**Kick-off memo: palletizing robot for hire**

A rental firm wants a collaborative robot arm on a movable station. It takes cartons off a customer's belt and stacks them on two pallets. Each unit moves to a new hall every few weeks, gets knocked by pallet trucks, and is set up by people who haven't seen it before. We plan 200 a year.

What it must do:
- Carry 20 kg, gripper included, at 1700 mm from shoulder to tool face. Between palletizing jobs it loads machines, so the tool must point in any direction.
- Handle cartons of 400 × 300 × 285 mm and up to 14 kg, in porous board. They stand tight together, so only their tops are free.
- Stack five layers on EN 13698-1 pallets (1200 × 800 × 144 mm), up to 1.6 m over the floor. The belt is 670 mm high and runs behind the station.
- Place five cartons a minute, two shifts a day.
- Work beside people without a fence, to ISO 10218-1 and ISO/TS 15066.

What it must fit:
- Tools with an ISO 9409-1-50-4-M6 face.
- One 230 V, 16 A socket, drawing 2.3 kW at most. Many halls have no compressed air.
- A floor space of 2.9 × 1.6 m with both pallets, the belt not counted.
- Uneven, dusty floors that we may not drill.
- The site's forklift with slings: 500 kg at most.

The hirer's depot must be able to change any joint's drive with hand tools.

We are a machine builder with a general machine shop. We have no wire erosion, and our assembly crew is small, so each joint has to be built and tested on a bench before it goes into the arm.

The designer's answer:

## What the cartons ask of the arm

The tool must point anywhere, so the arm has six axes. Its links are 845, 734 and 121 mm, which add up to 1700 mm.

I put a pallet on each side, 475 mm from the column's axis. The farthest carton's centre is then 1075 mm out and 620 mm forward, or 1241 mm away. With the gripper facing down, the wrist is 221 mm over the carton. It works between 650 mm (first layer) and 1790 mm (fifth).

Stretched level, the payload loads J2 with 20 × 9.81 × 1.7 = 334 Nm. The links add about 285 Nm by estimated masses, so J2 sees about 620 Nm.

## Choices that the limits settle

| Question | Option that loses | Option taken |
|---|---|---|
| Arm's height | Foot on the deck: J2 is at 490 mm, and the top far corner is √(1241² + 1300²) = 1797 mm away. Upper arm and forearm reach 1579 mm. | Foot at 845 mm: J2 is at 1190 mm, and the same corner is 1378 mm away. |
| J2's load | Drive alone: 620 Nm on a rating of 586 Nm. | Spring balancer, which takes 148 Nm. |
| Feeling contact | Motor current: it is read ahead of a 160:1 gear, whose friction hides light contacts. | A strain-gauged disc behind each gear. |
| Vacuum | Ejectors need compressed air. | Four electric pumps in the gripper. |

## Six joints of one pattern

Each joint has a strain-wave gear, a frameless motor, a brake and two encoder tracks round a hollow shaft. A crossed roller bearing carries the link. The depot can unscrew the whole drive as one module.

| Joint | Static load | Gear × motor | Rated / peak | Speed |
|---|---|---|---|---|
| J1 | none | 160 × 5.4 Nm | 586 / 841 Nm | 100°/s |
| J2 | 620 − 148 = 472 Nm | 160 × 5.4 Nm | 586 / 841 Nm | 80°/s |
| J3 | 228 Nm | 120 × 3.1 Nm | 279 / 459 Nm | 100°/s |
| J4 | 59 Nm | 100 × 0.9 Nm | 67 / 120 Nm | 180°/s |
| J5 | 59 Nm | 100 × 0.9 Nm | 64 / 107 Nm | 180°/s |
| J6 | small, load centred | 100 × 0.9 Nm | 51 / 70 Nm | 180°/s |

J1 turns about 90 kg m² at full reach (estimate). At 586 Nm it gets to 100°/s in 90 × 1.75 / 586 = 0.27 s. J4 and J5 are worked for a 14 kg carton held out level, 363 mm from J5.

The brakes hold 6 × 160 = 960 Nm at J2 and 4 × 120 = 480 Nm at J3. Both are over the gears' peak torques, as are J1's 960 Nm and J6's 1 × 100 = 100 Nm, so stops on the brakes alone must stay rare; how many the gears bear is to be asked of their maker. J4's bearing takes about nine tenths of J3's torque as tilt, or 432 Nm under the brake. It bears 450 Nm, a margin of only 4% on an estimate. Unless an exact sum clears it, J3 needs a weaker brake or J4 a larger bearing.

The torque disc has four slit spokes. Without wire erosion the slits are milled, so they are 4 to 7 mm wide.

## The balancer inside the upper arm

A cam with its centre 14 mm off J2 is fixed to the tower. A track roller rides on it and pushes two Ø25 rods against a die spring of 263 N/mm in the arm's tube. With the arm level the spring is 40.1 mm short: 263 × 40.1 = 10.55 kN, and 10.55 kN × 14 mm = 148 Nm. An outside gas strut would do the same work, but leaves a pinch point beside people.

The tube is Ø114.3 × 3.2. Its weakest place is the row of twelve screw holes in the bored end. J2's brake and the balancer bend it with 960 + 148 = 1108 Nm, or 50 MPa over what the holes leave. Their edges see up to three times that, 150 MPa, where 6061-T6 yields at about 275 MPa; fatigue is still to be worked out.

## Holding porous board from above

Sixteen Ø42 cups fit on one carton's top. Each has a 0.5 mm restrictor, so an open cup doesn't empty the rest. With four cups open I estimate 37 kPa at the other twelve: 12 × 1257 mm² × 0.037 MPa = 558 N, against 137 N for the carton.

The pumps draw 4 × 12 W / 24 V = 2 A. The flange's own socket gives 0.5 A, so the gripper has its own lead in an outside conduit. Without power they would stop, porous board would leak and the carton would fall. So a 3.3 Ah battery in the console takes over the 24 V, and the I/O module's outputs are set to hold their state without the controller.

Pumps, screen, lights and the rest draw about 5 A, so a new battery lasts 3.3 / 5 = 0.66 h, or 40 minutes; to be tested. The supply parts it after 20, so that a station switched off for the night keeps half its charge. In those 20 minutes the hirer must hold the carton from below and unscrew the gripper's plug, or keep everyone out from under it; how newcomers are warned of this is still open. The battery keeps the safety relay closed too, so the controller is set to start up halted when the mains returns.

## A station that stands without anchors

The column rises from a 12.7 mm deck. Two bars behind the pallets stop them, and each has a levelling foot 1190 mm out. The front feet screw into the front rail, 740 mm ahead of the column, and the centre of mass is about 100 mm ahead of it. So 404 kg × 9.81 × 0.64 m = 2.5 kNm resists tipping forward, against 0.6 kNm from the stretched arm. To the rear the stops' feet are 505 mm behind the column, which makes 404 kg × 9.81 × 0.605 m = 2.4 kNm, and toward a pallet it is about the same. If the power fails while the upright arm swings forward, J2's brake can put about 1.8 kNm into the station. With the feet at 540 mm the weight would hold only 1.7 kNm, and the rear feet could lift for a moment.

The four lifting eyes screw into the deck's own rails. In the pallet stops, the rear ones would serve only while the stops are on.

Acetal skirts on the deck's front corners lead the pallets in and take the knocks. What a loaded truck does to the stops and feet has yet to be calculated.

## How the pieces are made at 200 a year

| Pieces | Material | Process and what it asks |
|---|---|---|
| Base, tower, five housings, forearm | A356 | Sand-cast round one core each; bearing seats, flanges and seams milled |
| Covers, collars | PC-ABS | Moulded, 2.5 mm covers with draft; replaced when scuffed |
| Motor housings, end shields, flange | 6061-T6 | Turned from bar, then drilled |
| Torque discs | 7075-T6 | Turned; windows and slits milled |
| Rotor shafts | 42CrMo4 | Turned, journals ground |
| Cam | 100Cr6 | Milled with stock, hardened, ground |
| Upper arm tube | 6061-T6 | Sawn from drawn tube, ends bored |
| Deck, pedestal | S235 | Laser-cut, sawn and bent; welded, coated |
| Console | 304 | Laser-cut and folded |

Gears, motors, bearings, brakes, encoders, pumps, controller, battery and safety relay are bought.

## Wires through turning joints

Power and data run from board to board through the hollow shafts. Each of these bundles is gripped before and after the stretch that twists. The gripper's conduit is held on column, tube, elbow and forearm, with slack between.

The stop button has the controller halt the arm. Half a second later a relay cuts the motors' and brakes' supply, whatever the boards do.

## Building and servicing

Each drive is assembled on the bench and tested there with a spare drive board; its own board is screwed on once the drive is in its housing. The arm is then built from base to flange. Base and shoulder housing already hold their drives; from the elbow on, each housing is fixed in place before its own drive goes in. At J4 a V clamp with two M5 screws frees the forearm. The tube unscrews at the shoulder, which opens the balancer.

## Check against the brief

| Target | Verdict |
|---|---|
| 20 kg at 1700 mm | J2 and J3 within their ratings by estimated link masses; to be tested. A carton that makes up the full 20 kg, held out level, loads J4 and J5 with 65 Nm on ratings of 67 and 64 Nm. J5 misses and J4 is too close to call: they need stronger drives, or the rental firm's word that short moves will do there, which isn't in yet |
| Tool in any direction | Met: six axes, of which J4 to J6 turn 360° either way |
| 14 kg cartons | With about 4.4 kg of gripper 18.4 kg, under the 20; grip to be tested on real board |
| 1.6 m stack | Met: cups reach 1.94 m at the farthest corner; lifting a carton over its neighbours there takes 1.6 + 0.285 = 1.89 m |
| Five a minute | To be tested, and only with nobody near, as the scanners slow or stop the arm otherwise; two swings of 160° take 2 × (1.6 + 0.27) = 3.7 of the 12 s. Whether a slower pace beside people will do is a question for the rental firm |
| Two shifts a day | Not shown: the lives of gears, balancer spring and conduit must be worked out from the cycle |
| No fence | Missed at full speed: 1.24 m out, J1 swings carton and gripper at 1.75 × 1.24 = 2.2 m/s, or ½ × 18.4 × 2.2² = 45 J, where ISO/TS 15066 allows a chest 1.6 J. Laser scanners must slow the arm when someone comes near and stop it before it can reach a head, which costs pace. Still to be worked out are where scanners can see past pallets and cartons, how far out their fields must begin for the arm's stopping distance, and how the controller keeps to the lower speed safely; contact forces to be tested. ISO 10218-1 isn't shown either, until each safety function's reliability is worked out |
| Tool face | Met: four M6 on a 50 mm circle, 63 mm pilot, 6 mm pin hole |
| 230 V, 2.3 kW | Met: 10 A breaker, and the controller's mains draw is capped at 2.0 kW. The 24 V supply takes up to 230 × 1.2 = 0.28 kW, which makes 2.28 kW. Without the cap, all motors at their ratings would take 48 × 85 = 4.1 kW for up to 3 s, so it can slow moves of several joints; the peak draw is to be tested |
| 2.9 × 1.6 m | Met: 2.58 × 1.37 m, without the mains cord |
| No anchors | Holds at rest and, by the sum above, in a stop on J2's brake (1.8 of 2.4 kNm in the weakest direction); a hard stop is to be tested |
| Uneven floors | Open: the front and rear feet under the deck go only 2 mm further in, and sit 17 mm deep in the rails. Their range must be set against real floors, and may ask for longer studs and holes in the deck |
| Dust | Seams and joint gaps have foam seals; to be tested |
| 500 kg | 404 kg estimated; the full sizes of plates and rails could make it 445 kg, so it is to be weighed |
| Drives changed by hand tools | Met: screws and circlips; for J1 and J2 a hoist must also hold the 50 to 60 kg of arm beyond them |

Weak spots, neither of them settled:
- Near the ends of the joints' ranges the gripper's conduit and lead bend too tightly for daily work. The controller must keep clear of those ends, or the holders must move.
- Elbow and wrist housings are bonded to their links, so a damaged one is changed together with its link, if the rental firm agrees.

The model that follows has no laser scanners yet, which holds up its release.

design.py (build123d, millimetres) builds the pieces and their assembly, and ends with product, the parts list, where each made piece names the folder of its shop programs. Its other words: bodies: what moves as one, the first standing still; joins: how the copies of a body hold; joints: a tree, each at 0 in the pose drawn; after: joints that move first; holds_by: the pair that keeps a setting, or hand, or load; couples: gears, screws, belts and cables; followers: pushed along until they touch; springs: their two ends; order: each copy with the way it comes from, and how far; show: about six seconds of the product at work; beside: lies by the product; yearly: how many are made in a year; spec: the ratings, loads, sizes and flows of such a product; drives: what moves each axis; tools: tool points with their payload; harnesses: wires and cables with their ends, holds and runs, cut to length. Part 1 of 6:

FILE: design.py
"""Six-axis collaborative arm, 20 kg at 1700 mm, with a vacuum gripper on a two-pallet station."""

import math
from collections import defaultdict, namedtuple
from dataclasses import dataclass
from functools import cache

from build123d import *


# ---------------------------------------------------------------- axes

FOOT_LEVEL = 845  # the arm's mounting face over the floor
SHOULDER_HEIGHT, UPPER_ARM, FOREARM, HAND = 345, 845, 734, 121
ARM_OFFSET, ELBOW_OFFSET, WRIST_OFFSET = 228, 10, 176  # sideways: tube, J4 axis, forearm's end
POSE = {"J1": 7, "J2": 49.5, "J3": 94.5, "J4": 0, "J5": 36, "J6": 7}  # from the upright arm
LIMIT = {"J1": 360, "J2": 125, "J3": 160, "J4": 360, "J5": 360, "J6": 360}
SPEED = {"J1": 100, "J2": 80, "J3": 100, "J4": 180, "J5": 180, "J6": 180}

# ---------------------------------------------------------------- screws

PITCH = {2: 0.4, 2.5: 0.45, 3: 0.5, 4: 0.7, 5: 0.8, 6: 1, 8: 1.25, 10: 1.5, 12: 1.75, 16: 2}
CLEARANCE = {2: 2.4, 2.5: 2.9, 3: 3.4, 4: 4.5, 5: 5.5, 6: 6.6, 8: 9, 10: 11, 12: 13.5, 16: 17.5}
HEAD = {2: 3.8, 2.5: 4.5, 3: 5.5, 4: 7, 5: 8.5, 6: 10, 8: 13, 10: 16, 12: 18}  # ISO 4762
KEY = {2: 1.5, 2.5: 2, 3: 2.5, 4: 3, 5: 4, 6: 5, 8: 6, 10: 8, 12: 10}
BUTTON_HEAD = {3: 5.7, 4: 7.6, 5: 9.5, 6: 10.5}  # ISO 7380
SMALL_KEY = {3: 2, 4: 2.5, 5: 3, 6: 4}  # ISO 7380 and ISO 10642
NUT = {6: (10, 7), 8: (13, 6.8), 16: (24, 14.8)}  # ISO 7040 M6, else ISO 4032: across flats, height
WASHER, LOCK_WASHER = (5.3, 10, 1), (13, 19.5, 2)  # ISO 7089 M5 and a wedge-locking pair M12: bore, outside, thick
# Hardened washers between the bolts that carry the arm and its castings: bore, outside, thick. Drawn to 3.7, 10.5, 15 and 38 kN, they press with 125 MPa at most.
HARD_WASHER = {3: (3.2, 8, 1.5), 5: (5.3, 12, 2), 6: (6.4, 14, 2), 12: (13, 24, 8)}
LEAD_IN = 0.4

# ---------------------------------------------------------------- drives

WEB = 13  # wall between gear and motor: shaft seal, lip and front bearing
BALL_WIDTH, SEAL_WIDTH, WAVE_SPRING = 7, 4, 0.8
RACE_LIP, SHIELD_SPIGOT = 2, 1.5  # what bears on a ball bearing's outer ring; the end shield's spigot, which is that lip
RING_WIDTH, RING_TRACK, RING_GAP, SET_SCREW, SET_SCREW_ANGLES = 5.5, 2.5, 0.5, (2, 3), (45, 135)  # encoder rings, each on a hub with two set screws
HEAD_HEIGHT, HEAD_PIN = 10, (1.5, 2.5)  # their read head, and the two pins that place it
TAIL_WIDTH, BRAKE_PLATE, BRAKE_AIR = 4, 1.5, 0.1  # the cable tube's bearing; the brake's counter plate and pilot, and the air on each side of its disc
BOARD, TUBE_CHAMFER = 1.6, 0.2
RECESS, PILOT = 3, 2  # the sensor board's seat in the disc; the disc's seat in the next link
PILOT_PLAY, BOARD_LIFT = 0.1, 1  # on the diameter; of the sensor board over the spokes
CENTRING_PLAY, CUP_PILOT = 0.02, 4  # of the torque disc in the main bearing and in the cup, fine-turned to h6; the length of its spigot in the cup
DOWEL_PLAY = 0.03  # of a pin, in the piece that is set on it
FLATS_PLAY = 0.16  # of the rotor shaft's flats, in wave generator and brake disc
SHIM, DIAPHRAGM = 0.2, 2  # between cup and torque disc; the cup's floor under its boss
GREASE_SEAL, GREASE_GROOVE = 1, 0.8  # the rubber sheet behind the torque disc, and what its edges are squeezed to
PILLAR_ANGLES = (30, 150, 270)
BUS_ANGLE, MOTOR_ANGLE, ENCODER_ANGLE, BRAKE_ANGLE = 90, 210, 330, 305  # where the leads rise
BOARD_TURN = MOTOR_ANGLE - BUS_ANGLE
NOTCH = (14, 7)  # in the drive board's rim: wide, deep
DOVETAIL, EYE_CORNER = 20, 2  # the flanks' angle in the notch that holds a grommet; the eye is square, so that its grommet can't turn
GROMMET_INSET, GROMMET_HEIGHT, GROMMET_PROUD, GROMMET_LIP, GROMMET_SQUEEZE = 3, 5, 1.5, 1.2, 0.3
# The bores of the strain reliefs in a board's notch and in its eye: diameter, x, y.
GRIPS = {("large", "notch"): {"power": (6.8, 0, 1.6), "data": (2.6, 0, -4.4)},
         ("elbow", "notch"): {"power": (4, 0, 2), "data": (2.2, 0, -3)},
         ("small", "notch"): {"power": (3.2, 0, 3.4), "data": (2.2, 0, -1), "torque": (1.8, 0, -4.4)},
         ("base", "eye"): {"power": (6.8, -2, 2.5), "data": (3.2, -3, -4)},
         ("large", "eye"): {"power": (6.8, -2, 2.5), "data": (3.4, 2.5, -4)},
         ("elbow", "eye"): {"power": (4, 0, 3), "data": (2.2, -3, -2), "torque": (1.8, 5, 0)},
         ("small", "eye"): {"power": (3.2, 1.6, 0), "data": (2.2, -2.1, 0)}}
# Radius and angle of the sockets: power in and out, motor, brake, encoders or tool, torque sensor, light or keys, data in and out, power to the wrist,
# the winding's thermistor.
SOCKETS = {"large": {"J1": (34, 60), "J2": (35, 120), "J3": (37, MOTOR_ANGLE), "J4": (44, 300), "J5": (38, ENCODER_ANGLE), "J6": (28, 10), "J7": (42, 0),
                     "J8": (41, 46), "J9": (44, 120), "J10": (26, 88), "J11": (44, 242)},
           "small": {"J1": (20, 66), "J2": (20, 114), "J3": (22, MOTOR_ANGLE), "J4": (29, 297), "J5": (23, ENCODER_ANGLE), "J6": (21, 15), "J7": (29, 3),
                     "J8": (28, 52), "J9": (29, 126)},
           "tool": {"J1": (15, 60), "J5": (15, 240), "J6": (16, 300), "J7": (16, 120)}}
SENSOR_SOCKET = (11, 90)  # on the sensor board: beyond its eye, angle
# The heat bridge under a large board's transistors, x toward the motor's leads. At 27 A they lose 11 W, and run 25 K over the end shield.
BRIDGE, BRIDGE_WIDTH, BRIDGE_LAND, BRIDGE_WINDOW, BRIDGE_STEP, BRIDGE_CORNER = (24.5, 45), 56, 33, 26, 3.5, 5
BRIDGE_POSTS, BRIDGE_POST, BRIDGE_FEET, BRIDGE_GRIP = [(28.5, 23), (28.5, -23)], 6, [(39, 20), (39, -20)], 24
HEAT_PAD, HEAT_PAD_GAP = (38, 0.6), 0.5  # long and thick; what it is squeezed to


@dataclass(frozen=True)
class Motor:
    """The fast end of a joint. Its z = 0 is the seat of the circular spline."""

    name: str
    bearing: str
    journal: float
    race: float  # outside of the ball bearings
    seat: float  # for wave generator and brake disc
    flats: float
    hub: float  # length of the wave generator's
    circlip: tuple  # DIN 471: groove, outside, thick
    snap_ring: tuple  # behind the rear bearing, likewise
    bore: float
    gland: tuple  # the lip seal between shaft and cable tube: outside, wide
    tail_bearing: str
    tail_race: float
    tube: float
    tube_wall: float
    spigot: float  # of the torque disc, in the cup
    eye: float  # in the sensor board
    stack: float
    winding: float  # end turns on each side of the stack
    shield: float
    screw: float
    brake: float
    brake_length: float
    brake_pcd: float
    brake_screw: float
    encoder: float
    board: float
    pillar_pcd: float
    pillar: float

    nose = property(lambda m: m.hub + 4)
    rotor_seat = property(lambda m: m.journal + 3)
    shaft_flats = property(lambda m: m.flats - FLATS_PLAY)
    ring_seat = property(lambda m: m.flats - 0.5)
    lip = property(lambda m: m.race - 2 * RACE_LIP)
    shim = property(lambda m: m.shield - BALL_WIDTH - BRAKE_PLATE)
    lead_radius = property(lambda m: m.brake / 2 + 2.5)
    stack_front = property(lambda m: -WEB - 1 - m.winding)
    end = property(lambda m: m.stack_front - m.stack - m.winding - 2)
    back = property(lambda m: m.end - m.shield)
    brake_back = property(lambda m: m.back - m.brake_length)
    tail = property(lambda m: m.brake_back - RING_GAP - RING_WIDTH)
    tube_tail = property(lambda m: m.tail - RING_GAP - RING_WIDTH)
    board_level = property(lambda m: m.back - m.pillar)


LARGE = Motor("large", "6807", journal=35, race=47, seat=34, flats=32, hub=17, circlip=(32.3, 40, 1.5), snap_ring=(34, 38.6, 1.5), bore=24,
              gland=(26, 4), tail_bearing="6704", tail_race=27, tube=20, tube_wall=1.2, spigot=30, eye=22,
              stack=28, winding=6, shield=10, screw=4, brake=72, brake_length=20, brake_pcd=63, brake_screw=4,
              encoder=46, board=100, pillar_pcd=91, pillar=35)
SMALL = Motor("small", "6804", journal=20, race=32, seat=19, flats=17.5, hub=10, circlip=(18, 23, 1.2), snap_ring=(19.2, 22.7, 1.2), bore=12.5,
              gland=(14, 3), tail_bearing="6700", tail_race=15, tube=10, tube_wall=0.9, spigot=15, eye=13,
              stack=22, winding=4, shield=9.5, screw=3, brake=44, brake_length=12, brake_pcd=38, brake_screw=2.5,
              encoder=26, board=68, pillar_pcd=60, pillar=27)
MOTORS = {"large": LARGE, "small": SMALL}
Stator = namedtuple("Stator", "motor bore barrel newton_metres watts amps grams rotor_grams brake holding")
STATORS = {115: Stator(LARGE, 76, 133, 5.4, 1300, 27, 1250, 560, "large", 6), 85: Stator(LARGE, 54, 103, 3.1, 650, 13.5, 690, 210, "elbow", 4),
           54: Stator(SMALL, 33, 67, 0.9, 240, 5, 220, 65, "small", 1)}


@dataclass(frozen=True)
class Gear:
    """The slow end of a joint. Its z = 0 is the output face of the torque disc."""

    size: int
    ratio: int
    stator: int
    outside: float  # crossed roller bearing
    race: float
    bore: float
    width: float
    mount_pcd: float
    output_pcd: float
    screw: float
    screws: int  # in the bearing's outer ring
    bolts: int  # to the next link
    disc: float
    thick: float
    spoke: float
    slit: float
    hub: float
    hub_pcd: float
    hub_screw: float
    cup: float
    length: float
    spline: float
    spline_pcd: float
    spline_width: float
    spline_screws: int
    pilot: float
    flange: float
    rated: float
    peak: float

    motor = property(lambda g: STATORS[g.stator].motor)
    recess = property(lambda g: g.output_pcd - 2 * g.screw)
    passage = property(lambda g: g.recess - 3)  # bore of the flange that is bolted on
    land = property(lambda g: g.output_pcd + HARD_WASHER[g.screw][1] + 2)  # its raised seat for the washers
    lug_pcd = property(lambda g: g.recess - 7)
    register = property(lambda g: g.disc - 2)  # the recess in the bearing's inner ring that centres the disc
    seal = property(lambda g: (g.hub_pcd + g.hub_screw + 1.5, g.output_pcd - g.screw - 1))  # the steps in cup and inner ring for the grease seal
    pin_depth = property(lambda g: g.thick - 3)  # of the dowel and the diamond pin, in the disc
    face = property(lambda g: -g.thick - g.width)
    ledge = property(lambda g: g.face - g.flange)
    web = property(lambda g: -g.thick - g.length)
    ring = property(lambda g: 2 * g.screw + 4)  # thickness of the ledge in the casting


GEARS = {
    40: Gear(40, 160, 115, outside=170, race=140, bore=108, width=24, mount_pcd=158, output_pcd=122, screw=6, screws=12, bolts=12,
             disc=135, thick=18, spoke=26, slit=7, hub=68, hub_pcd=50, hub_screw=8, cup=103, length=48,
             spline=135, spline_pcd=120, spline_width=17, spline_screws=12, pilot=146, flange=8, rated=586, peak=841),
    32: Gear(32, 120, 85, outside=142, race=116, bore=88, width=20, mount_pcd=132, output_pcd=100, screw=5, screws=12, bolts=8,
             disc=112, thick=15, spoke=21, slit=5.5, hub=56, hub_pcd=42, hub_screw=6, cup=82, length=40,
             spline=110, spline_pcd=100, spline_width=14, spline_screws=12, pilot=122, flange=7, rated=279, peak=459),
    # This bearing takes nine tenths of J3's torque as tilt: 413 N m at its peak, 432 N m under its brake.
    25: Gear(25, 100, 54, outside=122, race=100, bore=68, width=21, mount_pcd=114, output_pcd=77, screw=4, screws=16, bolts=12,
             disc=86, thick=13, spoke=15, slit=4, hub=42, hub_pcd=30, hub_screw=5, cup=64, length=36,
             spline=85, spline_pcd=75, spline_width=10, spline_screws=16, pilot=94, flange=14, rated=67, peak=120),
    20: Gear(20, 100, 54, outside=90, race=72, bore=54, width=14, mount_pcd=84, output_pcd=62, screw=3, screws=8, bolts=8,
             disc=70, thick=12, spoke=12, slit=4, hub=35, hub_pcd=24, hub_screw=4, cup=51, length=26,
             spline=70, spline_pcd=62, spline_width=7.5, spline_screws=12, pilot=78, flange=5, rated=64, peak=107),
    17: Gear(17, 100, 54, outside=80, race=62, bore=47, width=14, mount_pcd=74, output_pcd=54, screw=3, screws=8, bolts=8,
             disc=61, thick=12, spoke=11, slit=4, hub=33, hub_pcd=23, hub_screw=4, cup=44, length=26,
             spline=60, spline_pcd=54, spline_width=6.5, spline_screws=12, pilot=68, flange=5, rated=51, peak=70),
}

# ---------------------------------------------------------------- housings

COVER_WALL, COVER_GAP, COLLAR_GAP, DRAFT = 2.5, 0.8, 0.5, 1.5
SEAM_SEAL, SEAM_SEAL_INSET, CAP_GAP, GAP_SEAL_WIDTH = 1.2, 0.6, 0.6, 3
CAST_GAP, BOSS_PLAY, COVER_BOSS, HOLDER_BOSS, BOSS_HEIGHT, BOSS_FLARE = 2, 0.2, 9, 13, 9.5, 1.15  # a cover clears the raw barrel, and sits on milled bosses
HOLDER_FLARE = 2.4  # the boss under the conduit's mount lies near the parting, and runs out flat so that it draws
SEAM_STOCK, SEAM_REBATE = 1.5, 3.5  # the rebate that is milled for a cover's edge: deep, wide
BOLT_LAND, HEAD_RELIEF = 2, 3  # in a cast flange: the washers' raised seat, and the room for the sensor board's screw heads
STEP = 12  # the seat of a collar on its branch
TUBE, TUBE_WALL, SPIGOT_BORE = 114.3, 3.175, 92
TUBE_SEAT, TUBE_PLAY, BOND_PLAY = 108.5, 0.1, 0.2  # its bored ends: screwed on the shoulder, bonded on the elbow
NECK, NECK_SOCKET, NECK_FLOOR, NECK_END = 84, 70, 76, 106  # where the forearm enters the wrist housing


@dataclass(frozen=True)
class Pod:
    """A housing: a barrel along Z with its mouth at +z, and a branch along +Y."""

    rows: tuple  # barrel: z, diameter, shift in y, slant
    edge: float  # radius round its closed end
    branch: tuple  # y, diameter
    blend: float
    room: tuple  # inside the branch: y, diameter
    seam: tuple  # between casting and cover: y, z
    rim: tuple  # where the casting ends under the cover: y, z
    barrel: tuple  # under the cover: outside, inside, front end
    screws: tuple  # of the cover: z, angle
    drive: int = 0  # size of the gear inside
    output: float = 0  # z of its output face
    recess: float = 0
    bolted_to: int = 0  # size of the gear that carries the branch
    collar: tuple = ()  # y, diameter
    open_ledge: bool = False  # the branch opens in front of the ledge too

    mouth = property(lambda p: p.rows[0][0])
    draw = property(lambda p: p.rows[-1][3])  # the cover comes off square to its slanted end
    gear = property(lambda p: GEARS[p.drive])
    ledge = property(lambda p: p.output + p.gear.ledge)
    shoulder = property(lambda p: p.branch[-1][0])
    step = property(lambda p: p.branch[-1][1] - (10 if p.drive < 25 else 8))
    end = property(lambda p: p.room[-1][0])


TOWER = Pod(rows=((124, 200, 0, 0), (60, 206, 0, 0), (5, 204, 0, 4), (-48, 194, 0, 13), (-82, 174, -1, 20), (-102, 149, -3, 22)), edge=1.5,
            branch=((0, 178), (90, 193), (136, 198)), blend=8, room=((0, 160), (115, 178), (122, 164), (122, 107), (136, 107)),
            seam=((-46, 140), (-40, 0), (-14, -64), (120, -125)), rim=((-120, 64), (-52, 64), (-48, -3), (-20, -70), (120, -130)),
            barrel=(193, 178, 124), screws=((80, 222), (80, 318)), bolted_to=40)
SHOULDER = Pod(rows=((83, 199, 0, 0), (10, 205, 0, 0), (-80, 198, 0, 3), (-134, 168, 0, 9), (-168, 102, 3, 12)), edge=12,
               branch=((0, 174), (100, 172), (154, 147)), blend=8, room=((0, 156), (100, 153), (146, 139), (160, SPIGOT_BORE), (225, SPIGOT_BORE)),
               seam=((-58, 100), (14, -96), (140, -127)), rim=((-120, -78), (120, -131)), barrel=(192, 176, 79),
               screws=((-58, 190), (-58, 270), (-58, 350)), drive=40, output=40, recess=183,
               collar=((154, 147), (178, 138), (193, 121)), open_ledge=True)
ELBOW = Pod(rows=((92, 151, 0, 0), (30, 156, 0, 0), (-30, 149, 0, 3), (-74, 126, 0, 11), (-101, 78, 1, 17)), edge=10,
            branch=((0, 141), (70, 142), (108, 139)), blend=6, room=((0, 122), (98, 124), (112, SPIGOT_BORE), (158, SPIGOT_BORE)),
            seam=((-32, 110), (14, -79), (120, -84)), rim=((-100, -14), (0, -40), (60, -88), (100, -88)), barrel=(145, 131, 61),
            screws=((-10, 198), (-10, 342)), drive=32, output=103, recess=143,
            collar=((108, 139), (132, 134), (148, 121)))
ROLL = Pod(rows=((102, 130, 0, 0), (25, 143, 0, 0), (-22, 136, 0, 11), (-56, 111, -2, 23), (-80, 83, -5, 28)), edge=5,
           branch=((0, 124), (65, 139), (117, 150)), blend=6, room=((0, 112), (60, 120), (100, 132), (105, 122), (105, 87), (117, 87)),
           seam=((-6, 120), (-5, -24), (22, -74), (140, -84)), rim=((-90, 4), (0, -42), (50, -81), (90, -85)), barrel=(132, 120, 50),
           screws=((6, 228), (6, 312), (-23, 193), (-23, 347)), drive=25, output=89, recess=123, bolted_to=32, open_ledge=True)
WRIST = Pod(rows=((60, 109, 0, 0), (5, 119, 0, 0), (-38, 113, 0, 3), (-68, 94, 0, 11), (-87, 62, 0, 17)), edge=8,
            branch=((0, 104), (50, 111), (78, 118)), blend=5, room=((0, 86), (45, 98), (68, 104), (72, 96), (72, 54), (NECK_FLOOR, 54),
                                                                    (NECK_FLOOR, NECK_SOCKET), (NECK_END, NECK_SOCKET)),
            seam=((-44, 80), (12, -62), (100, -74)), rim=((-80, -14), (0, -36), (45, -72), (80, -77)), barrel=(102, 92, 38),
            screws=((-12, 205), (-12, 335)), drive=20, output=69, recess=96,
            collar=((78, 118), (100, 109), (115, 86)))
HAND_POD = Pod(rows=((73, 88, 0, 0), (10, 101, 0, 0), (-32, 97, 0, 3), (-69, 81, 0, 11), (-95, 57, -1, 18)), edge=3,
               branch=((0, 86), (55, 99), (109, 108)), blend=5, room=((0, 70), (40, 82), (95, 96), (100, 86), (100, 53), (109, 53)),
               seam=((-28, 90), (-27, 36), (5, -60), (80, -106)), rim=((-60, -16), (0, -26), (30, -60), (60, -60)), barrel=(82, 73, 45),
               screws=((-2, 219), (-2, 321)), drive=17, output=76, recess=81, bolted_to=20)
CAP_SEAM = (-16, 16)  # between the roll housing's cap and side cover: z on the axis, slant
TOWER_FLANGE, TIE_POST, TIE_POST_AT = 14, 100, (54, -54)
CROWN, CROWN_HEIGHT, LIGHT_RING, LIGHT_HEIGHT, LED_CIRCLE = 105, 13, 146, 9, 120
LED_LEAD_ANGLE, KEYPAD = 180, 46

# z, diameter, shift in y, slant
FOREARM_ROWS = ((105, 129, 0, 0), (200, 117, 8, 0), (300, 101, 40, 0), (400, 86, 94, 0), (500, 77, 148, 0), (575, 74, 172, 0),
                (FOREARM - NECK_END - 1, 76, WRIST_OFFSET, 0))
FOREARM_WALL = 6.5
# A split V clamp draws the forearm's flange onto the hub's. Its two M5, at 6 kN each, press the faces with 50 kN: they hold 1100 N m of tilt
ROOT, ROOT_START, ROOT_STEP, ROOT_BORE, ROOT_SOCKET = 108, 94, 102, 80, 13  # the bright ring's seat, the joint's face, that seat's face, the core, the socket's depth
V_FLANGE, V_NECK, V_RIM, V_FLANK = 100, 93, 4, 15
CLAMP, CLAMP_WIDTH, CLAMP_PLAY, CLAMP_SPLIT, CLAMP_SPAN, CLAMP_SEAT = 120, 15, 1.2, 1.5, 109, 10
HUB, HUB_PLAY, HUB_FLANGE, HUB_PIN, HUB_PIN_LEVEL = 85, 0.15, 12, (4, 12), 8  # its spigot centres the forearm, and a cross pin clocks it
FOREARM_BOSS, CONDUIT_END = (-46, 109, 425), (0, 136.2, 604)  # where the conduit's holders are screwed in
CLIP_TURNS = (-35, 10)  # of the holders on the forearm, about their studs
ELBOW_HOLDER, ELBOW_TURN, TIE_MOUNT = (25, 242), 18, (14, 16, 5)  # a flat mount under the conduit, on the roll housing's barrel: z, angle
CONDUIT, CONDUIT_STAND, END_STAND, CLIP_STUD, STRAP_LEVELS, STRAP, SADDLE = 29, 28, 41, 11, (240, 680), (22, 2), 36
END_CAP, END_REACH, BUCKLE, BUCKLE_ANGLE = 14, 14, (3.5, 12, 29), 45
COLUMN_HOLDER, COLUMN_TURN = (160, 400), 80  # where the conduit starts on the column: angle, under its top; the holder's turn about its stud

BASE_HEIGHT, BASE_TOP, BASE_WAIST, BASE_FOOT, FOOT_HEIGHT, FLARE_HEIGHT = 220, 199, 204, 256, 24, 115
BASE_BORE, BASE_RECESS, BASE_PCD, BASE_POCKET, SPOT_FACE = 180, 176, 232, 30, 1.6
BASE_OUTPUT = SHOULDER_HEIGHT - TOWER.mouth + PILOT
BASE_LID, BASE_LID_PCD, BASE_LID_SEAT, BASE_LID_THICK = 204, 192, 5, 1.9
INLET_LEVEL, INLET_FACE = 48, 122  # the supply socket's pad
EARTH_ANGLE = 295  # of the earth screw in the foot's rim and of the stud under it

# ISO 9409-1-50-4-M6 tool face
TOOL_PCD, TOOL_PILOT, TOOL_RECESS, TOOL_PIN = 50, 63, 31.5, 6
FLANGE, FLANGE_LENGTH, FLANGE_NECK, FLANGE_SHOULDER = 88, HAND - HAND_POD.output, 68, 7
FLANGE_ROOM, FLANGE_FLOOR, TOOL_BOARD, TOOL_BOARD_PCD, FLANGE_POST = 46, 30, 43, 37, 18
SOCKET_LEVEL, SOCKET_FLAT, SOCKET_ANGLES = 20, 42, (180, 90)  # the second port is capped

# ---------------------------------------------------------------- balancer, in the shoulder housing's axes

CAM_RADIUS, CAM_THROW, CAM_SWING, CAM_WIDTH, CAM_BORE = 82, 14, 90, 20, 108
ROLLER, ROLLER_PIN, ROLLER_RACE, ROLLER_WIDTH, ROLLER_PLAY, FELT = 47, 17, 27, 21, 0.3, 3  # 8.7 kN in the mean on a rating of 21 kN: over 30,000 hours of palletizing
PIN_HEAD, PIN_END, PIN_CLIP = 22, 2.5, (16.2, 21, 1)  # the roller pin's head; what stands out of each cheek; DIN 471: groove, outside, thick
ROD, ROD_LENGTH, ROD_SPAN, ROD_LINE, ROD_START = 25, 220, 32, 21, 14
CROSSHEAD_UNDER, CROSSHEAD_TOP, CROSSHEAD_WALL, FORK_DEPTH, FORK_WIDTH, FORK_CHEEK, FORK_BEVEL = 9, 44, 6, 15, 30, 6, (22.5, 13)
GUIDE, GUIDE_NOSE, GUIDE_FLANGE, GUIDE_TOP, GUIDE_BODY, GUIDE_WIDTH = 107, 65, 30, 85, 89, 66
GUIDE_PCD, GUIDE_SCREWS, GUIDE_BUSH, BUSH_LENGTH = 100, (-83, -70, -57, -44, -12, 15, 55), 28, 20  # the screws crowd on the roller's side
CABLE_WAY, CABLE_WAY_LINE = 24, -27
SPRING, SPRING_BORE, SPRING_FREE, SPRING_UPRIGHT, SPRING_RATE = 63, 38, 254, 227, 263  # 11% short upright, 16% level, 19% at the end of J2's range
SEAT_SOCKET, SEAT_FLOOR, MANDREL = 6, 8, 56
TIE_SPAN, TIE_LENGTH, SPRING_PLATE, SPRING_BOSS = 76, 380, 14, 5  # the nuts start on the tie rods while the spring is free
CAM_LINE = SHOULDER.output + CAM_WIDTH / 2

# ---------------------------------------------------------------- gripper

GRIPPER, GRIPPER_CORNER = (184, 264), 16
ADAPTER, ADAPTER_LENGTH, ADAPTER_BORE = 71, 16, 24
LID_THICK, BODY_HEIGHT, BODY_BAND, BODY_SETBACK = 12, 44, 22, 3
BODY_WALL, BODY_FLOOR, CHANNEL, CHANNEL_DEPTH = 6, 13, 12, 5
CUP, CUP_HEIGHT, CUP_PITCH, CUP_THREAD = 42, 28, (46, 66), (9.728, 0.907)  # ISO 228 G1/8
# Four pumps draw 40 l/min free, and none at 60 kPa. An open cup leaks 2 l/min, one on porous board 0.5:
# with four open, the other twelve keep 37 kPa and hold 560 N, over three times the rated carton.
CUP_ORIFICE = 0.5
CHANNEL_PLATE, PLATE_CORNER, PLATE_THICK, GASKET = (168, 248), 36, 4.76, 1.5
PUMP_RING, PUMP_GROOVE = (10, 1.5), 1.15  # the O-ring round the pump's port
PUMP, PUMP_GRID, PUMP_EAR, VALVE_AT, SWITCH_AT = (54, 88, 30), (86, 134), 6, (0, 95), (0, -60)
SILENCER_LEVEL, LEAD_TIE = 12, (48, 0)  # where the lead is tied on the lid, so that no pull reaches its plug

# ---------------------------------------------------------------- station

DECK_LEVEL, DECK_THICK, DECK_WIDTH, DECK_NOSE, DECK_FRONT, DECK_BACK, DECK_CORNER = 145, 12.7, 910, 690, -778, 550, 63
DECK_EAR, DECK_RECESS, RECESS_AT = 35, 48, (416, -217)  # the ears carry the stops' outer bolts; a key reaches the middle feet through the recesses
RAIL, RAIL_THICK = 69.85, 19.05  # flat bar under the deck's edge
CORNER_RAIL = (DECK_WIDTH - DECK_NOSE) / 2 / math.cos(math.radians(DECK_CORNER))
DECK_SHOULDER = DECK_FRONT + CORNER_RAIL * math.sin(math.radians(DECK_CORNER))
SKIRT, SKIRT_START, SKIRT_SCREWS = (225, 38, 8), 15, (45, 210)  # the corners' wear strips, which lead a pallet in; along the corner
STOP, STOP_START, STOP_LINE = (960, 76.2, 31.75), 330, 505
STOP_BOLTS, STOP_FOOT, STOP_LIGHT, STOP_SENSOR = (20, 50, 134), 860, (210, 810), 188  # along the bar
SIDE_RAIL = STOP_LINE - STOP[1] / 2 - 10 - DECK_SHOULDER
FRONT_FOOT, REAR_FOOT, FOOT_PAD, FOOT_STUD = (290, -740), (RECESS_AT[0], 380), 60, 130
FRONT_EYE, REAR_EYE, EYE_SHANK, EYE_TURN = (379, -640), (420, 430), 35, 40
FOOT_PLATE, COLUMN, COLUMN_WALL, TOP_PLATE, TOP_THICK = (750, 960, 12.7), 190.5, 7.94, 270, 18  # column and top plate
FOOT_WINDOW, FOOT_WINDOW_PITCH = (560, 230, 30), 520  # the torch and the coat get inside the plinth through them
BASE_DOWEL = (8, 24, 15)  # diameter, length, depth in the top plate
HOOD_TOP, HOOD_HEIGHT, HOOD_SLOPE, HOOD_THICK, HOOD_BEND, HOOD_LENGTH = 512, 100, 40, 4.76, 6, 950  # the plinth's bent plate, over the foot plate
COLUMN_LENGTH, COLUMN_PLAY = FOOT_LEVEL - TOP_THICK - DECK_LEVEL - FOOT_PLATE[2], 0.1

SHEET, BEND = 1.52, 2
CONSOLE_WIDTH, CONSOLE_FRONT, CONSOLE_BACK, SHELL_FRONT = 650, -780, -490, -758
RETURN, RETURN_TOP, FASCIA_BOTTOM, DESK_LEVEL, DESK_SLOPE = 35, 826, 831, 862, 23
DESK_LENGTH = round((CONSOLE_BACK - CONSOLE_FRONT) / math.cos(math.radians(DESK_SLOPE)))
LIGHT_BAND, LIGHT_FRAME, PAN_DEPTH, FLOOR_THICK = 20, 28, 18, 3.04
DOOR_BOTTOM, DOOR_WIDTH = 150, 642
DOOR_HEIGHT = RETURN_TOP - DOOR_BOTTOM
PANEL_HOLE, PANEL_KEY = 22.3, (3.2, 1.8)  # IEC 60947-5-1, with its notch against turning: wide, deep
LOCK_HOLE, LOCK_FLATS = 22.5, 20.1  # the usual cut-out of a quarter-turn lock
# on the desk, from its middle
BUTTONS = {"green": (-255, 90), "red": (-255, 28), "white": (-255, -34), "yellow": (-255, -96), "blue": (255, -34), "reset": (255, -96)}
STOP_BUTTON, SCREEN, SCREEN_CUTOUT = (255, 36), (364, 270), (336, 242)
# on the door, from its middle
LOCK_AT, KEY_AT, ISOLATOR_AT, PORT_AT, PORT_CUTOUT = (-275, 0), (216, 197), (216, 94), (216, -86), (44, 84)
PORT_FLAP, PORT_WINDOW, PORT_WINDOW_AT = (52, 100), (8, 12), (-18, 20)
HINGE_AXIS, HINGE_LEVELS, DOOR_SWING = (DOOR_WIDTH / 2 - 6.5, CONSOLE_FRONT + 6.5), (230, 700), 100
SILL, HEADER_TOP, DOOR_SEAL, LIP = 30, 850, (10, 10), 13.5  # a lip round the opening presses 3 mm into the door's foam
LIP_SIDES = (LOCK_AT[0] - 28, CONSOLE_WIDTH / 2 - RETURN + SHEET)  # outside the lock, inside the hinges
LIP_LEVELS = (DECK_LEVEL + SILL, RETURN_TOP - SILL)
FAN, FAN_CUTOUT, FAN_AT = 180, 140, (-615, 745)
MOUNTING_PLATE, PLATE_LEVEL, PLATE_SPACER, RAIL_LEVEL = (560, 290, 1.9), 670, 16, 700
CONTROLLER, CONTROLLER_AT = (450, 210, 265), (-25, -615)
BATTERY, BATTERY_AT = (48, 145, 112), (262, -610)  # beside the controller, and still within the door's opening
ENTRY, ENTRY_AT, ENTRY_PITCH = (230, 44), (0, 470), 30  # cable entry in the back
TIE_BASE, PLUG_AT = 5, (120, 1130, 18.5)
CORD_LANES, CORD_TURNS = range(680, 1000, 100), (-240, 120)  # the mains cord reaches a socket beyond the arm, and lies in loops behind the deck: their y and x
PALLET, PALLET_AT, CARTON = (800, 1200, 144), (875, -170), (298, 398, 284)
BELT, BELT_AT, SPARE_AT = (1700, 420, 670), (170, 1010), (1335, 1020)


# ================================================================ places, holes and sections

LOW = (Align.CENTER, Align.CENTER, Align.MIN)
HIGH = (Align.CENTER, Align.CENTER, Align.MAX)
FLIP = Rot(180, 0, 0)
ALONG_Y = Rot(-90, 0, 0)  # lays Z along a housing's branch
Holes = namedtuple("Holes", "places d depth blind thread pitch thread_depth cbore cbore_depth csk reamed", defaults=(False, 0, 0, 0, 0, 0, 0, False))


def polar(radius, angle, *z):
    return (radius * math.cos(math.radians(angle)), radius * math.sin(math.radians(angle)), *z)


def around(pcd, angles, z=0, under=False):
    """Places on a bolt circle, facing +z or, under the piece, -z. A number stands for so many, astride the x axis."""
    if isinstance(angles, int):
        angles = [(k + 0.5) * 360 / angles for k in range(angles)]
    return [Pos(*polar(pcd / 2, angle, z)) * (FLIP if under else Pos()) for angle in angles]


def radial(diameter, angles, z):
    """Places on a round face, facing outward."""
    return [Rot(0, 0, angle) * Pos(diameter / 2, 0, z) * Rot(0, 90, 0) for angle in angles]


def spots(points, z=0, under=False):
    return [Pos(x, y, z) * (FLIP if under else Pos()) for x, y in points]


def corners(width, height, centre=(0, 0)):
    return [(centre[0] + i * width / 2, centre[1] + k * height / 2) for i, k in ((1, 1), (-1, 1), (-1, -1), (1, -1))]


def within(frame, places, lift=0):
    return [frame * place * Pos(0, 0, lift) for place in places]


def tapped(places, m, depth, through=False, pitch=None):
    pitch = pitch or PITCH[m]
    return Holes(places, round(m - pitch + 0.01, 1), depth if through else depth + 3 * pitch, not through, m, pitch, depth)


def passing(places, m, depth, sunk=0, countersunk=False):
    return Holes(places, CLEARANCE[m], depth, cbore=HEAD[m] + 0.5 if sunk else 0, cbore_depth=sunk, csk=2.24 * m + 0.4 if countersunk else 0)


def reamed(places, d, depth, blind=True):
    return Holes(places, d, depth, blind, reamed=True)


def outline(points, plane=Plane.XY, radius=0):
    with BuildSketch(plane) as sketch:
        with BuildLine():
            Polyline(*points, close=True)
        make_face()
        if radius:
            fillet(sketch.vertices(), radius)
    return sketch.sketch


def broken(points, size=LEAD_IN):
    """A turned profile of (diameter, z) with a chamfer on every square outside corner."""
    ring = [Vector(d / 2, z) for d, z in points]
    sense = sum(a.cross(b).Z for a, b in zip(ring, ring[1:] + ring[:1]))
    out = []
    for before, here, after in zip(ring[-1:] + ring, ring, ring[1:] + ring[:1]):
        come, go = here - before, after - here
        cut = min(size, 0.4 * come.length, 0.4 * go.length)
        if here.X > 0 and come.cross(go).Z * sense > 0 and abs(come.dot(go)) < 1e-6 and cut > 0.15:
            out += [here - come.normalized() * cut, here + go.normalized() * cut]
        else:
            out.append(here)
    return [(2 * p.X, p.Y) for p in out]


def half_section(points, plane=Plane.XZ):
    """The sketch that a piece is revolved from: (diameter, z)."""
    return outline([(d / 2, z) for d, z in points], plane)


def sleeve(bore, outside, low, high, size=0.3):
    return broken([(bore, low), (outside, low), (outside, high), (bore, high)], size)


def drill(*groups):
    """Cuts holes into the piece that is being built. Threads are plain, at the major diameter."""
    for h in groups:
        wall = [(h.d, 0)]
        if h.thread:
            wall = [(h.thread, 0), (h.thread, -h.thread_depth)] + [(h.d, -h.thread_depth)] * (h.depth > h.thread_depth)
        elif h.cbore:
            wall = [(h.cbore, 0), (h.cbore, -h.cbore_depth), (h.d, -h.cbore_depth)]
        elif h.csk:
            wall = [(h.csk + 1, 0.5), (h.d, (h.d - h.csk) / 2)]
        floor = [(h.d, -h.depth)] * (h.depth > h.thread_depth) + [(0, -h.depth - 0.3 * h.d * h.blind)]
        tool = Solid.revolve(half_section([(0, wall[0][1]), *wall, *floor]).face(), 360, Axis.Z)
        with Locations(*h.places):
            add(tool, mode=Mode.SUBTRACT)


def double_d(diameter, flats, z=0):
    with BuildSketch(Plane.XY.offset(z)) as sketch:
        Circle(diameter / 2)
        Rectangle(diameter, flats, mode=Mode.INTERSECT)
    return sketch.sketch


def hexagon(flats, z=0):
    with BuildSketch(Plane.XY.offset(z)) as sketch:
        RegularPolygon(flats / 2, 6, major_radius=False)
    return sketch.sketch


def pad(width, height, radius, z=0, at=(0, 0)):
    with BuildSketch(Plane.XY.offset(z)) as sketch:
        with Locations(at):
            RectangleRounded(width, height, radius)
    return sketch.sketch


def make_turned(profile, *holes):
    with BuildPart() as piece:
        revolve(half_section(profile), Axis.Z)
        drill(*holes)
    return piece.part


def make_ring(bore, outside, width):
    return make_turned(sleeve(bore, outside, 0, width))


def make_washer(bore, outside, thick):
    with BuildPart() as washer:
        Cylinder(outside / 2, thick, align=LOW)
        Hole(bore / 2)
    return washer.part


# ================================================================ standard parts


def make_screw(standard, m, length):
    shank = [(0, -length), (0.8 * m, -length), (m, 0.1 * m - length)]
    if standard == "ISO4762":
        head, key = [(m, 0), (HEAD[m], 0), (HEAD[m], 0.9 * m), (HEAD[m] - 0.2 * m, m), (0, m)], KEY[m]
    elif standard == "ISO7380":
        d = BUTTON_HEAD[m]
        head, key = [(m, 0), (d, 0), (d, 0.1 * m), (0.8 * d, 0.37 * m), (0.5 * d, 0.55 * m), (0, 0.55 * m)], SMALL_KEY[m]
    else:
        head, key = [(m, -0.62 * m), (2.24 * m, 0), (0, 0)], SMALL_KEY[m]
    with BuildPart() as screw:
        revolve(half_section(shank + head), Axis.Z)
        extrude(hexagon(key, head[-1][1]), -0.4 * m, mode=Mode.SUBTRACT)
    return screw.part


def make_set_screw(m, length):
    with BuildPart() as screw:
        revolve(half_section([(0, -length), (0.75 * m, -length), (m, 0.12 * m - length), (m, 0), (0, 0)]), Axis.Z)
        extrude(hexagon(0.45 * m), -0.4 * length, mode=Mode.SUBTRACT)
    return screw.part


def make_nut(m):
    with BuildPart() as nut:
        extrude(hexagon(NUT[m][0]), NUT[m][1])
        Hole(m / 2)
    return nut.part


def make_o_ring(bore, cord):
    with BuildPart() as ring:
        Torus((bore + cord) / 2, cord / 2)
    return ring.part


def make_pin(d, length):
    return make_ring(0, d, length)


def make_diamond_pin(d, length, shank):
    """Its head bears along Y only, so that it clocks a piece whatever the distance to the round pin."""
    with BuildPart() as pin:
        add(make_pin(d, length))
        with Locations((0.8 * d, 0, shank), (-0.8 * d, 0, shank)):
            Box(d, d, length, align=LOW, mode=Mode.SUBTRACT)
    return pin.part


def make_pillar(m, flats, length, stud):
    with BuildPart() as pillar:
        extrude(hexagon(flats), length)
        Cylinder(m / 2, stud, align=HIGH)
        drill(tapped([Pos(0, 0, length)], m, 2.5 * m, through=True))
    return pillar.part


# ================================================================ the pieces of a joint


def dowel_places(g, z=0, under=False):
    return around(g.output_pcd, (0, 180), z, under)


def flange_holes(g, thick, frame=Pos(), sunk=0):
    """Bolt and dowel holes of a piece that stands on a torque disc."""
    bolts = around(g.output_pcd, g.bolts, thick) if sunk else around(g.output_pcd, g.bolts, under=True)
    return [passing(within(frame, bolts), g.screw, thick, sunk),
            reamed(within(frame, dowel_places(g, under=True)), g.screw + DOWEL_PLAY, 12 if sunk else thick, blind=bool(sunk))]


def torque_disc_profile(g):
    """Its back centres the cup on the main bearing: both spigots and the tube's seat are turned in one chucking."""
    bore, spigot, register, back = g.motor.tube + 0.03, g.motor.spigot - CENTRING_PLAY, g.register - CENTRING_PLAY, -g.thick
    return broken([(bore, back - CUP_PILOT), (spigot, back - CUP_PILOT), (spigot, back), (register, back), (register, back + PILOT + 0.5),
                   (g.disc - PILOT_PLAY, back + PILOT + 0.5), (g.disc - PILOT_PLAY, 0), (g.recess, 0), (g.recess, -RECESS), (bore, -RECESS)])


def torque_disc_holes(g):
    return [passing(around(g.output_pcd, g.bolts), g.screw, g.thick),
            passing(around(g.hub_pcd, 8, -RECESS), g.hub_screw, g.thick - RECESS, sunk=g.hub_screw + 0.5),
            reamed(dowel_places(g), g.screw - 0.02, g.thick, blind=False),
            tapped(around(g.lug_pcd, (45, 225), -RECESS), 2, 5)]


def torque_disc_windows(g):
    """Four windows leave four spokes, each with a slit; lugs in the rim carry the sensor board."""
    inner, outer, corner = g.hub / 2, g.recess / 2 - 0.5, min(g.slit / 2, 2.6)
    with BuildSketch() as windows:
        Circle(outer)
        Circle(inner, mode=Mode.SUBTRACT)
        Rectangle(g.disc, g.spoke, mode=Mode.SUBTRACT)
        Rectangle(g.spoke, g.disc, mode=Mode.SUBTRACT)
        fillet(windows.vertices(), corner)
        if g.lug_pcd - g.hub < 12:  # the cutter's way round the lugs
            with PolarLocations(g.lug_pcd / 2, 2, 45):
                Circle(5)
            Circle(outer, mode=Mode.INTERSECT)
        with PolarLocations(outer, 2, 45):
            SlotCenterToCenter(6, 4, mode=Mode.SUBTRACT)
        fillet([v for v in windows.vertices() if abs(v.X - v.Y) < 3 and math.hypot(v.X, v.Y) > outer - 0.1], corner)
        with PolarLocations((inner + outer) / 2, 4):
            SlotOverall(outer - inner - 1, g.slit)
    return windows.sketch


def make_torque_disc(size):
    g = GEARS[size]
    with BuildPart() as disc:
        revolve(half_section(torque_disc_profile(g)), Axis.Z)
        extrude(torque_disc_windows(g), -g.thick, mode=Mode.SUBTRACT)
        drill(*torque_disc_holes(g))
    return disc.part


def shield_screws(stator, z):
    return around((stator + STATORS[stator].barrel) / 2, (75, 165, 255, 345), z, under=True)


def motor_housing_profile(g):
    m, barrel = g.motor, STATORS[g.stator].barrel
    pilot_end, floor = min(g.ledge - g.ring, g.web - 3 * g.screw), BALL_WIDTH + WAVE_SPRING - WEB
    behind_web = [(g.stator + 0.05, m.end), (g.stator + 0.05, m.stack_front), (g.stator - 2, m.stack_front), (g.stator - 2, -WEB),
                  (m.race, -WEB), (m.race, floor), (m.lip, floor), (m.lip, -SEAL_WIDTH),
                  (m.race - 2, -SEAL_WIDTH), (m.race - 2, 0), (g.spline + 0.02, 0)]
    return broken([(g.race + 4, g.face + 1.5), (g.race + 5.98, g.face + 1.5), (g.race + 5.98, g.face), (g.outside, g.face), (g.outside, g.ledge),
                   (g.pilot - PILOT_PLAY, g.ledge), (g.pilot - PILOT_PLAY, pilot_end), (barrel, pilot_end - 2), (barrel, g.web + m.end),
                   *[(d, g.web + z) for d, z in behind_web], (g.spline + 0.02, g.face - 1), (g.race + 4, g.face - 1)], 0.3)


def motor_housing_holes(g):
    return [passing(around(g.mount_pcd, g.screws, g.face), g.screw, g.flange),
            tapped(around(g.spline_pcd, g.spline_screws, g.web), g.screw, 1.5 * g.screw + 2),
            tapped(shield_screws(g.stator, g.web + g.motor.end), g.motor.screw, 8)]


def make_motor_housing(size):
    g = GEARS[size]
    with BuildPart() as housing:
        revolve(half_section(motor_housing_profile(g)), Axis.Z)
        drill(*motor_housing_holes(g))
    return housing.part


def end_shield_profile(stator):
    """The rear bearing goes in from behind, and the brake's pilot clamps its outer ring against the lip."""
    m, barrel = STATORS[stator].motor, STATORS[stator].barrel
    top = m.end + SHIELD_SPIGOT
    return broken([(m.lip, top), (stator + 0.02, top), (stator + 0.02, m.end), (barrel, m.end), (barrel, m.back), (m.race, m.back), (m.race, m.end), (m.lip, m.end)])


def on_bridge(points, z):
    return within(Rot(0, 0, MOTOR_ANGLE), spots(points, z, under=True))


def end_shield_holes(stator):
    m = STATORS[stator].motor
    return [passing(shield_screws(stator, m.back), m.screw, m.shield),
            tapped(around(m.brake_pcd, PILLAR_ANGLES, m.back, under=True), m.brake_screw, 6.2 if m is LARGE else 5.5),
            tapped(around(m.pillar_pcd, PILLAR_ANGLES, m.back, under=True), 3, 6)] + [tapped(on_bridge(BRIDGE_FEET, m.back), 4, 7)] * (m is LARGE)


def end_shield_notch(stator):
    """The way out for the motor's leads."""
    m = STATORS[stator].motor
    with BuildSketch() as notch:
        with PolarLocations(m.lead_radius + 1.5, 1, MOTOR_ANGLE):
            RectangleRounded(11, round(m.brake / 3), 3.5)
    return notch.sketch


def make_end_shield(stator):
    with BuildPart() as shield:
        revolve(half_section(end_shield_profile(stator)), Axis.Z)
        extrude(end_shield_notch(stator), STATORS[stator].motor.back, mode=Mode.SUBTRACT)
        drill(*end_shield_holes(stator))
    return shield.part


def rotor_shaft_profile(m):
    journal, rotor, seat, ring = m.journal + 0.01, m.rotor_seat - 0.05, m.seat - 0.03, m.ring_seat - 0.03  # k5 journals; a bonded seat; sliding seats
    gland, floor, race = m.gland[0], m.nose - m.gland[1], m.tail_race - 0.015  # N7 for the tail bearing
    return broken([(m.bore, floor), (gland, floor), (gland, m.nose), (seat, m.nose), (seat, 0.5), (journal, 0.5), (journal, -WEB), (rotor, -WEB), (rotor, -WEB - 1.5),
                   (m.rotor_seat + 3, -WEB - 1.5), (m.rotor_seat + 3, m.stack_front), (rotor, m.stack_front), (rotor, m.end), (journal, m.end),
                   (journal, m.back - 1), (seat, m.back - 1), (seat, m.tail + RING_WIDTH), (ring, m.tail + RING_WIDTH), (ring, m.tail),
                   (race, m.tail), (race, m.tail + TAIL_WIDTH), (m.bore, m.tail + TAIL_WIDTH)], 0.3)


def shaft_grooves(m):
    """Behind the rear bearing and before the wave generator: diameter, and from where to where."""
    ring = m.end - BALL_WIDTH
    return (m.snap_ring[0], ring - m.snap_ring[2] - 0.1, ring), (m.circlip[0], m.hub + 0.5, m.hub + 0.6 + m.circlip[2])


def make_rotor_shaft(name):
    m = MOTORS[name]
    with BuildPart() as shaft:
        revolve(half_section(rotor_shaft_profile(m)), Axis.Z)
        for groove, low, high in shaft_grooves(m):
            revolve(half_section(sleeve(groove, m.rotor_seat, low, high, 0)), Axis.Z, mode=Mode.SUBTRACT)
        for z, reach in ((0.5, LOW), (m.back - 1, HIGH)):  # flats drive the wave generator and the brake disc
            with Locations((0, m.shaft_flats / 2 + 2, z), (0, -m.shaft_flats / 2 - 2, z)):
                Box(m.seat, 4, 40, align=reach, mode=Mode.SUBTRACT)
    return shaft.part


def cable_tube_length(g):
    return -RECESS - 0.5 - g.web - g.motor.tube_tail


def make_cable_tube(size):
    g = GEARS[size]
    with BuildPart() as tube:
        Cylinder(g.motor.tube / 2, cable_tube_length(g), align=LOW)
        Hole(g.motor.tube / 2 - g.motor.tube_wall)
        chamfer(tube.edges().filter_by(GeomType.CIRCLE).group_by(SortBy.RADIUS)[-1], TUBE_CHAMFER)
    return tube.part

def make_edge_bush(name):
    """It keeps the wires off an end of the cable tube."""
    m = MOTORS[name]
    seat = m.tube - 2 * m.tube_wall + 0.1
    return make_turned([(seat - 0.6, -5), (seat, -5), (seat, 0), (m.tube - 0.2, 0), (m.tube - 0.2, 1.5), (seat + 0.4, 1.5), (seat - 0.6, 1), (seat - 1, 0), (seat - 1, -4)])


def grommet_seat(m, seat, grow=0):
    """The square eye of a drive board, or its dovetailed notch about the bundles' line, which opens toward +x."""
    if seat == "eye":
        return pad(0.9 * m.tube + 2 * grow, 0.9 * m.tube + 2 * grow, EYE_CORNER + grow)
    floor, rim, lean = GROMMET_INSET - NOTCH[1], GROMMET_INSET, math.tan(math.radians(DOVETAIL))
    side = [(x, NOTCH[0] / 2 + (rim - 1 - x) * lean) for x in (floor, rim + NOTCH[1])]
    with BuildSketch() as notch:
        add(outline([(x, -y) for x, y in side] + side[::-1], radius=EYE_CORNER))
        if grow:
            offset(amount=grow)
    return notch.sketch


def make_drive_board(name):
    """It lies parts outward, so that its angles run against the joint's."""
    m = MOTORS[name]
    with BuildPart() as board:
        with BuildSketch():
            Circle(m.board / 2)
            add(grommet_seat(m, "eye"), mode=Mode.SUBTRACT)
            with PolarLocations(m.board / 2 - GROMMET_INSET, 1, BOARD_TURN - BUS_ANGLE):
                add(grommet_seat(m, "notch"), mode=Mode.SUBTRACT)
            with PolarLocations(m.board / 2, 2, BOARD_TURN - ENCODER_ANGLE, 2 * (ENCODER_ANGLE - MOTOR_ANGLE)):
                RectangleRounded(2 * NOTCH[1], NOTCH[0], 3, mode=Mode.SUBTRACT)
            with PolarLocations(m.pillar_pcd / 2, 3, -PILLAR_ANGLES[0]):
                Circle(1.6, mode=Mode.SUBTRACT)
            if m is LARGE:
                with Locations(*[(y, -x) for x, y in BRIDGE_POSTS]):
                    Circle(1.6, mode=Mode.SUBTRACT)
        extrude(amount=BOARD)
    return board.part


def make_grommet(name, seat):
    """A split, grooved strain relief. Its lips lie on both faces of a drive board, whose edge squeezes it shut on each bundle."""
    m = MOTORS.get("small" if (name, seat) == ("elbow", "notch") else name, LARGE)
    lip, groove = (Rot(0, 0, BOARD_TURN * (seat == "eye")) * grommet_seat(m, seat, grow) for grow in (GROMMET_LIP, GROMMET_SQUEEZE))
    with BuildPart() as grommet:
        extrude(lip, GROMMET_LIP)
        extrude(groove, -BOARD)
        extrude(Pos(0, 0, -BOARD) * lip, BOARD - GROMMET_HEIGHT)
        if seat == "notch":
            split(bisect_by=Plane.YZ.offset(GROMMET_INSET + GROMMET_PROUD * (m is LARGE) + 0.5), keep=Keep.BOTTOM)
        for bore, x, y in GRIPS[name, seat].values():
            with Locations((x, y)):
                Hole(bore / 2)
    return grommet.part


def heat_bridge_outline():
    """A beam under the transistors, and two legs with the motor's leads between them."""
    near, far = BRIDGE
    side = [(near, BRIDGE_WIDTH / 2), (far, BRIDGE_WIDTH / 2), (far, BRIDGE_WINDOW / 2), (BRIDGE_LAND + 1, BRIDGE_WINDOW / 2)]
    return outline([(x, -y) for x, y in side] + side[::-1], radius=BRIDGE_CORNER)


def heat_bridge_holes():
    legs = LARGE.pillar - BRIDGE_STEP
    return [passing(spots(BRIDGE_FEET, legs), 4, legs, sunk=legs - BRIDGE_GRIP), tapped(spots(BRIDGE_POSTS, LARGE.pillar), 3, 6)]


def make_heat_bridge():
    """It stands on the end shield, in thermal paste, and reaches over the brake. The board is screwed to its two posts, which set the pad's squeeze."""
    m = LARGE
    with BuildPart() as bridge:
        extrude(heat_bridge_outline(), m.pillar - HEAT_PAD_GAP)
        Cylinder(m.brake / 2 + 1, m.brake_length + 1, align=LOW, mode=Mode.SUBTRACT)
        with Locations((BRIDGE_LAND, 0, m.pillar - BRIDGE_STEP)):  # clears the motor socket's pins
            Box(BRIDGE_WIDTH, BRIDGE_WIDTH, BRIDGE_STEP, align=(Align.MIN, Align.CENTER, Align.MIN), mode=Mode.SUBTRACT)
        with Locations(*spots(BRIDGE_POSTS, m.pillar)):
            Cylinder(BRIDGE_POST / 2, HEAT_PAD_GAP, align=HIGH)
        drill(*heat_bridge_holes())
    return bridge.part


def make_sensor_board(size):
    g = GEARS[size]
    with BuildPart() as board:
        with BuildSketch():
            Circle(g.recess / 2 - 0.5)
            Circle(g.motor.eye / 2, mode=Mode.SUBTRACT)
            with PolarLocations(g.lug_pcd / 2, 2, 45):
                Circle(1.1, mode=Mode.SUBTRACT)
        extrude(amount=BOARD)
    return board.part


def make_ball_race(bore, race, width, outer):
    gap, bead, back = bore + (race - bore) / 3 - (0 if outer else 0.2), (race - bore) / 10, race if outer else bore
    return make_turned(broken([(back, 0), (gap, 0), (gap, 0.4 * width), (gap + bead, 0.46 * width), (gap + bead, 0.54 * width), (gap, 0.6 * width),
                               (gap, width), (back, width)], 0.3))


def make_main_outer(size):
    g = GEARS[size]
    top = -g.thick - 1
    profile = [(g.race + 0.2, top - 3), (g.race + 5, top - 3), (g.race + 5, top), (g.outside, top), (g.outside, g.face),
               (g.race + 6, g.face), (g.race + 6, g.face + 2), (g.race + 0.2, g.face + 2)]
    return make_turned(broken(profile, 0.3), passing(around(g.mount_pcd, g.screws, top), g.screw, g.width))


def make_main_inner(size):
    g = GEARS[size]
    top, step = -g.thick, g.seal[1]
    return make_turned(broken([(g.bore, g.face), (g.race, g.face), (g.race, top + PILOT), (g.register, top + PILOT), (g.register, top), (step, top),
                               (step, top - GREASE_GROOVE), (g.bore, top - GREASE_GROOVE)], 0.2), main_inner_threads(g))


def main_inner_threads(g):
    return tapped(around(g.output_pcd, g.bolts, -g.thick), g.screw, g.width, through=True)


def make_circular_spline(size):
    g = GEARS[size]
    return make_turned(sleeve(g.cup + 0.4, g.spline, 0, g.spline_width), passing(around(g.spline_pcd, g.spline_screws, g.spline_width), g.screw, g.spline_width))


def flexspline_threads(g):
    return tapped(around(g.hub_pcd, 8, g.length), g.hub_screw, g.hub_screw + 4, through=True)


def make_flexspline(size):
    g = GEARS[size]
    boss, bore, step, land = g.length - g.hub_screw - 4, g.motor.spigot, g.seal[0], g.length + SHIM - GREASE_GROOVE
    return make_turned([(bore, g.length - LEAD_IN), (bore + 2 * LEAD_IN, g.length), (step, g.length), (step, land), (g.hub, land), (g.hub, g.length - DIAPHRAGM),
                        (g.cup - 3, g.length - DIAPHRAGM), (g.cup, g.length - 3.5), (g.cup, 0.5), (g.cup - 2, 0.5), (g.cup - 2, g.length - 3.5),
                        (g.hub, g.length - 3.5), (g.hub, boss), (bore, boss)], flexspline_threads(g))


def make_friction_shim(size):
    """It trebles the torque that the hub screws pass on."""
    g = GEARS[size]
    with BuildPart() as shim:
        Cylinder(g.seal[0] / 2, SHIM, align=HIGH)
        Hole(g.motor.spigot / 2 + 0.3)
        drill(passing(around(g.hub_pcd, 8), g.hub_screw, SHIM))
    return shim.part


def make_grease_seal(size):
    """It closes the torque disc's windows toward the gear; the cup clamps its inner edge, the bearing its outer one."""
    inner, outer = GEARS[size].seal
    return make_washer(inner + 0.2, outer - 0.2, GREASE_SEAL)


def make_keyed_hub(m, profile):
    with BuildPart() as hub:
        revolve(half_section(profile), Axis.Z)
        extrude(double_d(m.seat, m.flats), 30, both=True, mode=Mode.SUBTRACT)
        chamfer([edge for face in hub.faces().filter_by(Axis.Z) for wire in face.inner_wires() if wire.length < 4 * m.seat for edge in wire.edges()], 0.3)
    return hub.part


def make_wave_generator(size):
    g = GEARS[size]
    m, top = g.motor, g.spline_width + 0.5
    hub = [(m.seat + 12, top), (m.seat + 12, m.hub + 0.5)] * (m.hub > g.spline_width)
    return make_keyed_hub(m, broken([(0, 0.5), (g.cup - 2.2, 0.5), (g.cup - 2.2, top), *hub, (0, m.hub + 0.5)], 0.8))


def make_circlip(groove, outside, thick):
    with BuildPart() as circlip:
        add(make_washer(groove, outside, thick))
        Box(groove / 6, outside, thick, align=(Align.CENTER, Align.MIN, Align.MIN), mode=Mode.SUBTRACT)
    return circlip.part


def brake_faces(m):
    """Of the armature and of the counter plate."""
    return -BRAKE_PLATE - 2 * BRAKE_AIR - m.brake_length / 4, -BRAKE_PLATE


def make_brake_disc(name):
    """It floats on the shaft's flats, so that the armature squeezes it against the counter plate."""
    m = MOTORS[name]
    armature, plate = brake_faces(m)
    return make_keyed_hub(m, sleeve(0, m.brake_pcd - 2 * m.brake_screw - 1, armature + BRAKE_AIR, plate - BRAKE_AIR))


def ring_thread(bore):
    return tapped(radial(bore + 2 * SET_SCREW[1], SET_SCREW_ANGLES, (RING_TRACK + RING_WIDTH) / 2), SET_SCREW[0], SET_SCREW[1] + 0.5, through=True)


def make_encoder_ring(name, bore):
    """The motor's ring stops on a shoulder of the shaft. The output's is set flush with the tube's tail, clear of the tail bearing, and takes no thrust."""
    track, hub = MOTORS[name].encoder, bore + 2 * SET_SCREW[1]
    return make_turned(broken([(bore, 0), (track, 0), (track, RING_TRACK), (hub, RING_TRACK), (hub, RING_WIDTH), (bore, RING_WIDTH)], 0.2), ring_thread(bore))


def read_head_pins(m, z=0):
    return around(m.brake_pcd, (ENCODER_ANGLE - 12, ENCODER_ANGLE + 12), z, under=True)


def read_head_screws(m, z=0):
    return around(m.brake_pcd, (ENCODER_ANGLE - 24, ENCODER_ANGLE + 24), z, under=True)


def brake_threads(m):
    return tapped(read_head_screws(m, -m.brake_length), 2, 5, through=True)


def make_brake(name):
    m = MOTORS[name]
    room, bore, pilot, (armature, plate) = m.brake_pcd - 2 * m.brake_screw, m.seat + 2, m.race - CENTRING_PLAY, brake_faces(m)
    profile = [(bore, 0), (m.lip - 1, 0), (m.lip - 1, BRAKE_PLATE), (pilot, BRAKE_PLATE), (pilot, 0), (m.brake, 0), (m.brake, -m.brake_length), (bore, -m.brake_length),
               (bore, armature), (room, armature), (room, plate), (bore, plate)]
    return make_turned(broken(profile), passing(around(m.brake_pcd, PILLAR_ANGLES), m.brake_screw, m.brake_length), brake_threads(m),
                       reamed(read_head_pins(m, -m.brake_length), HEAD_PIN[0] + CENTRING_PLAY, HEAD_PIN[1] + 0.5))
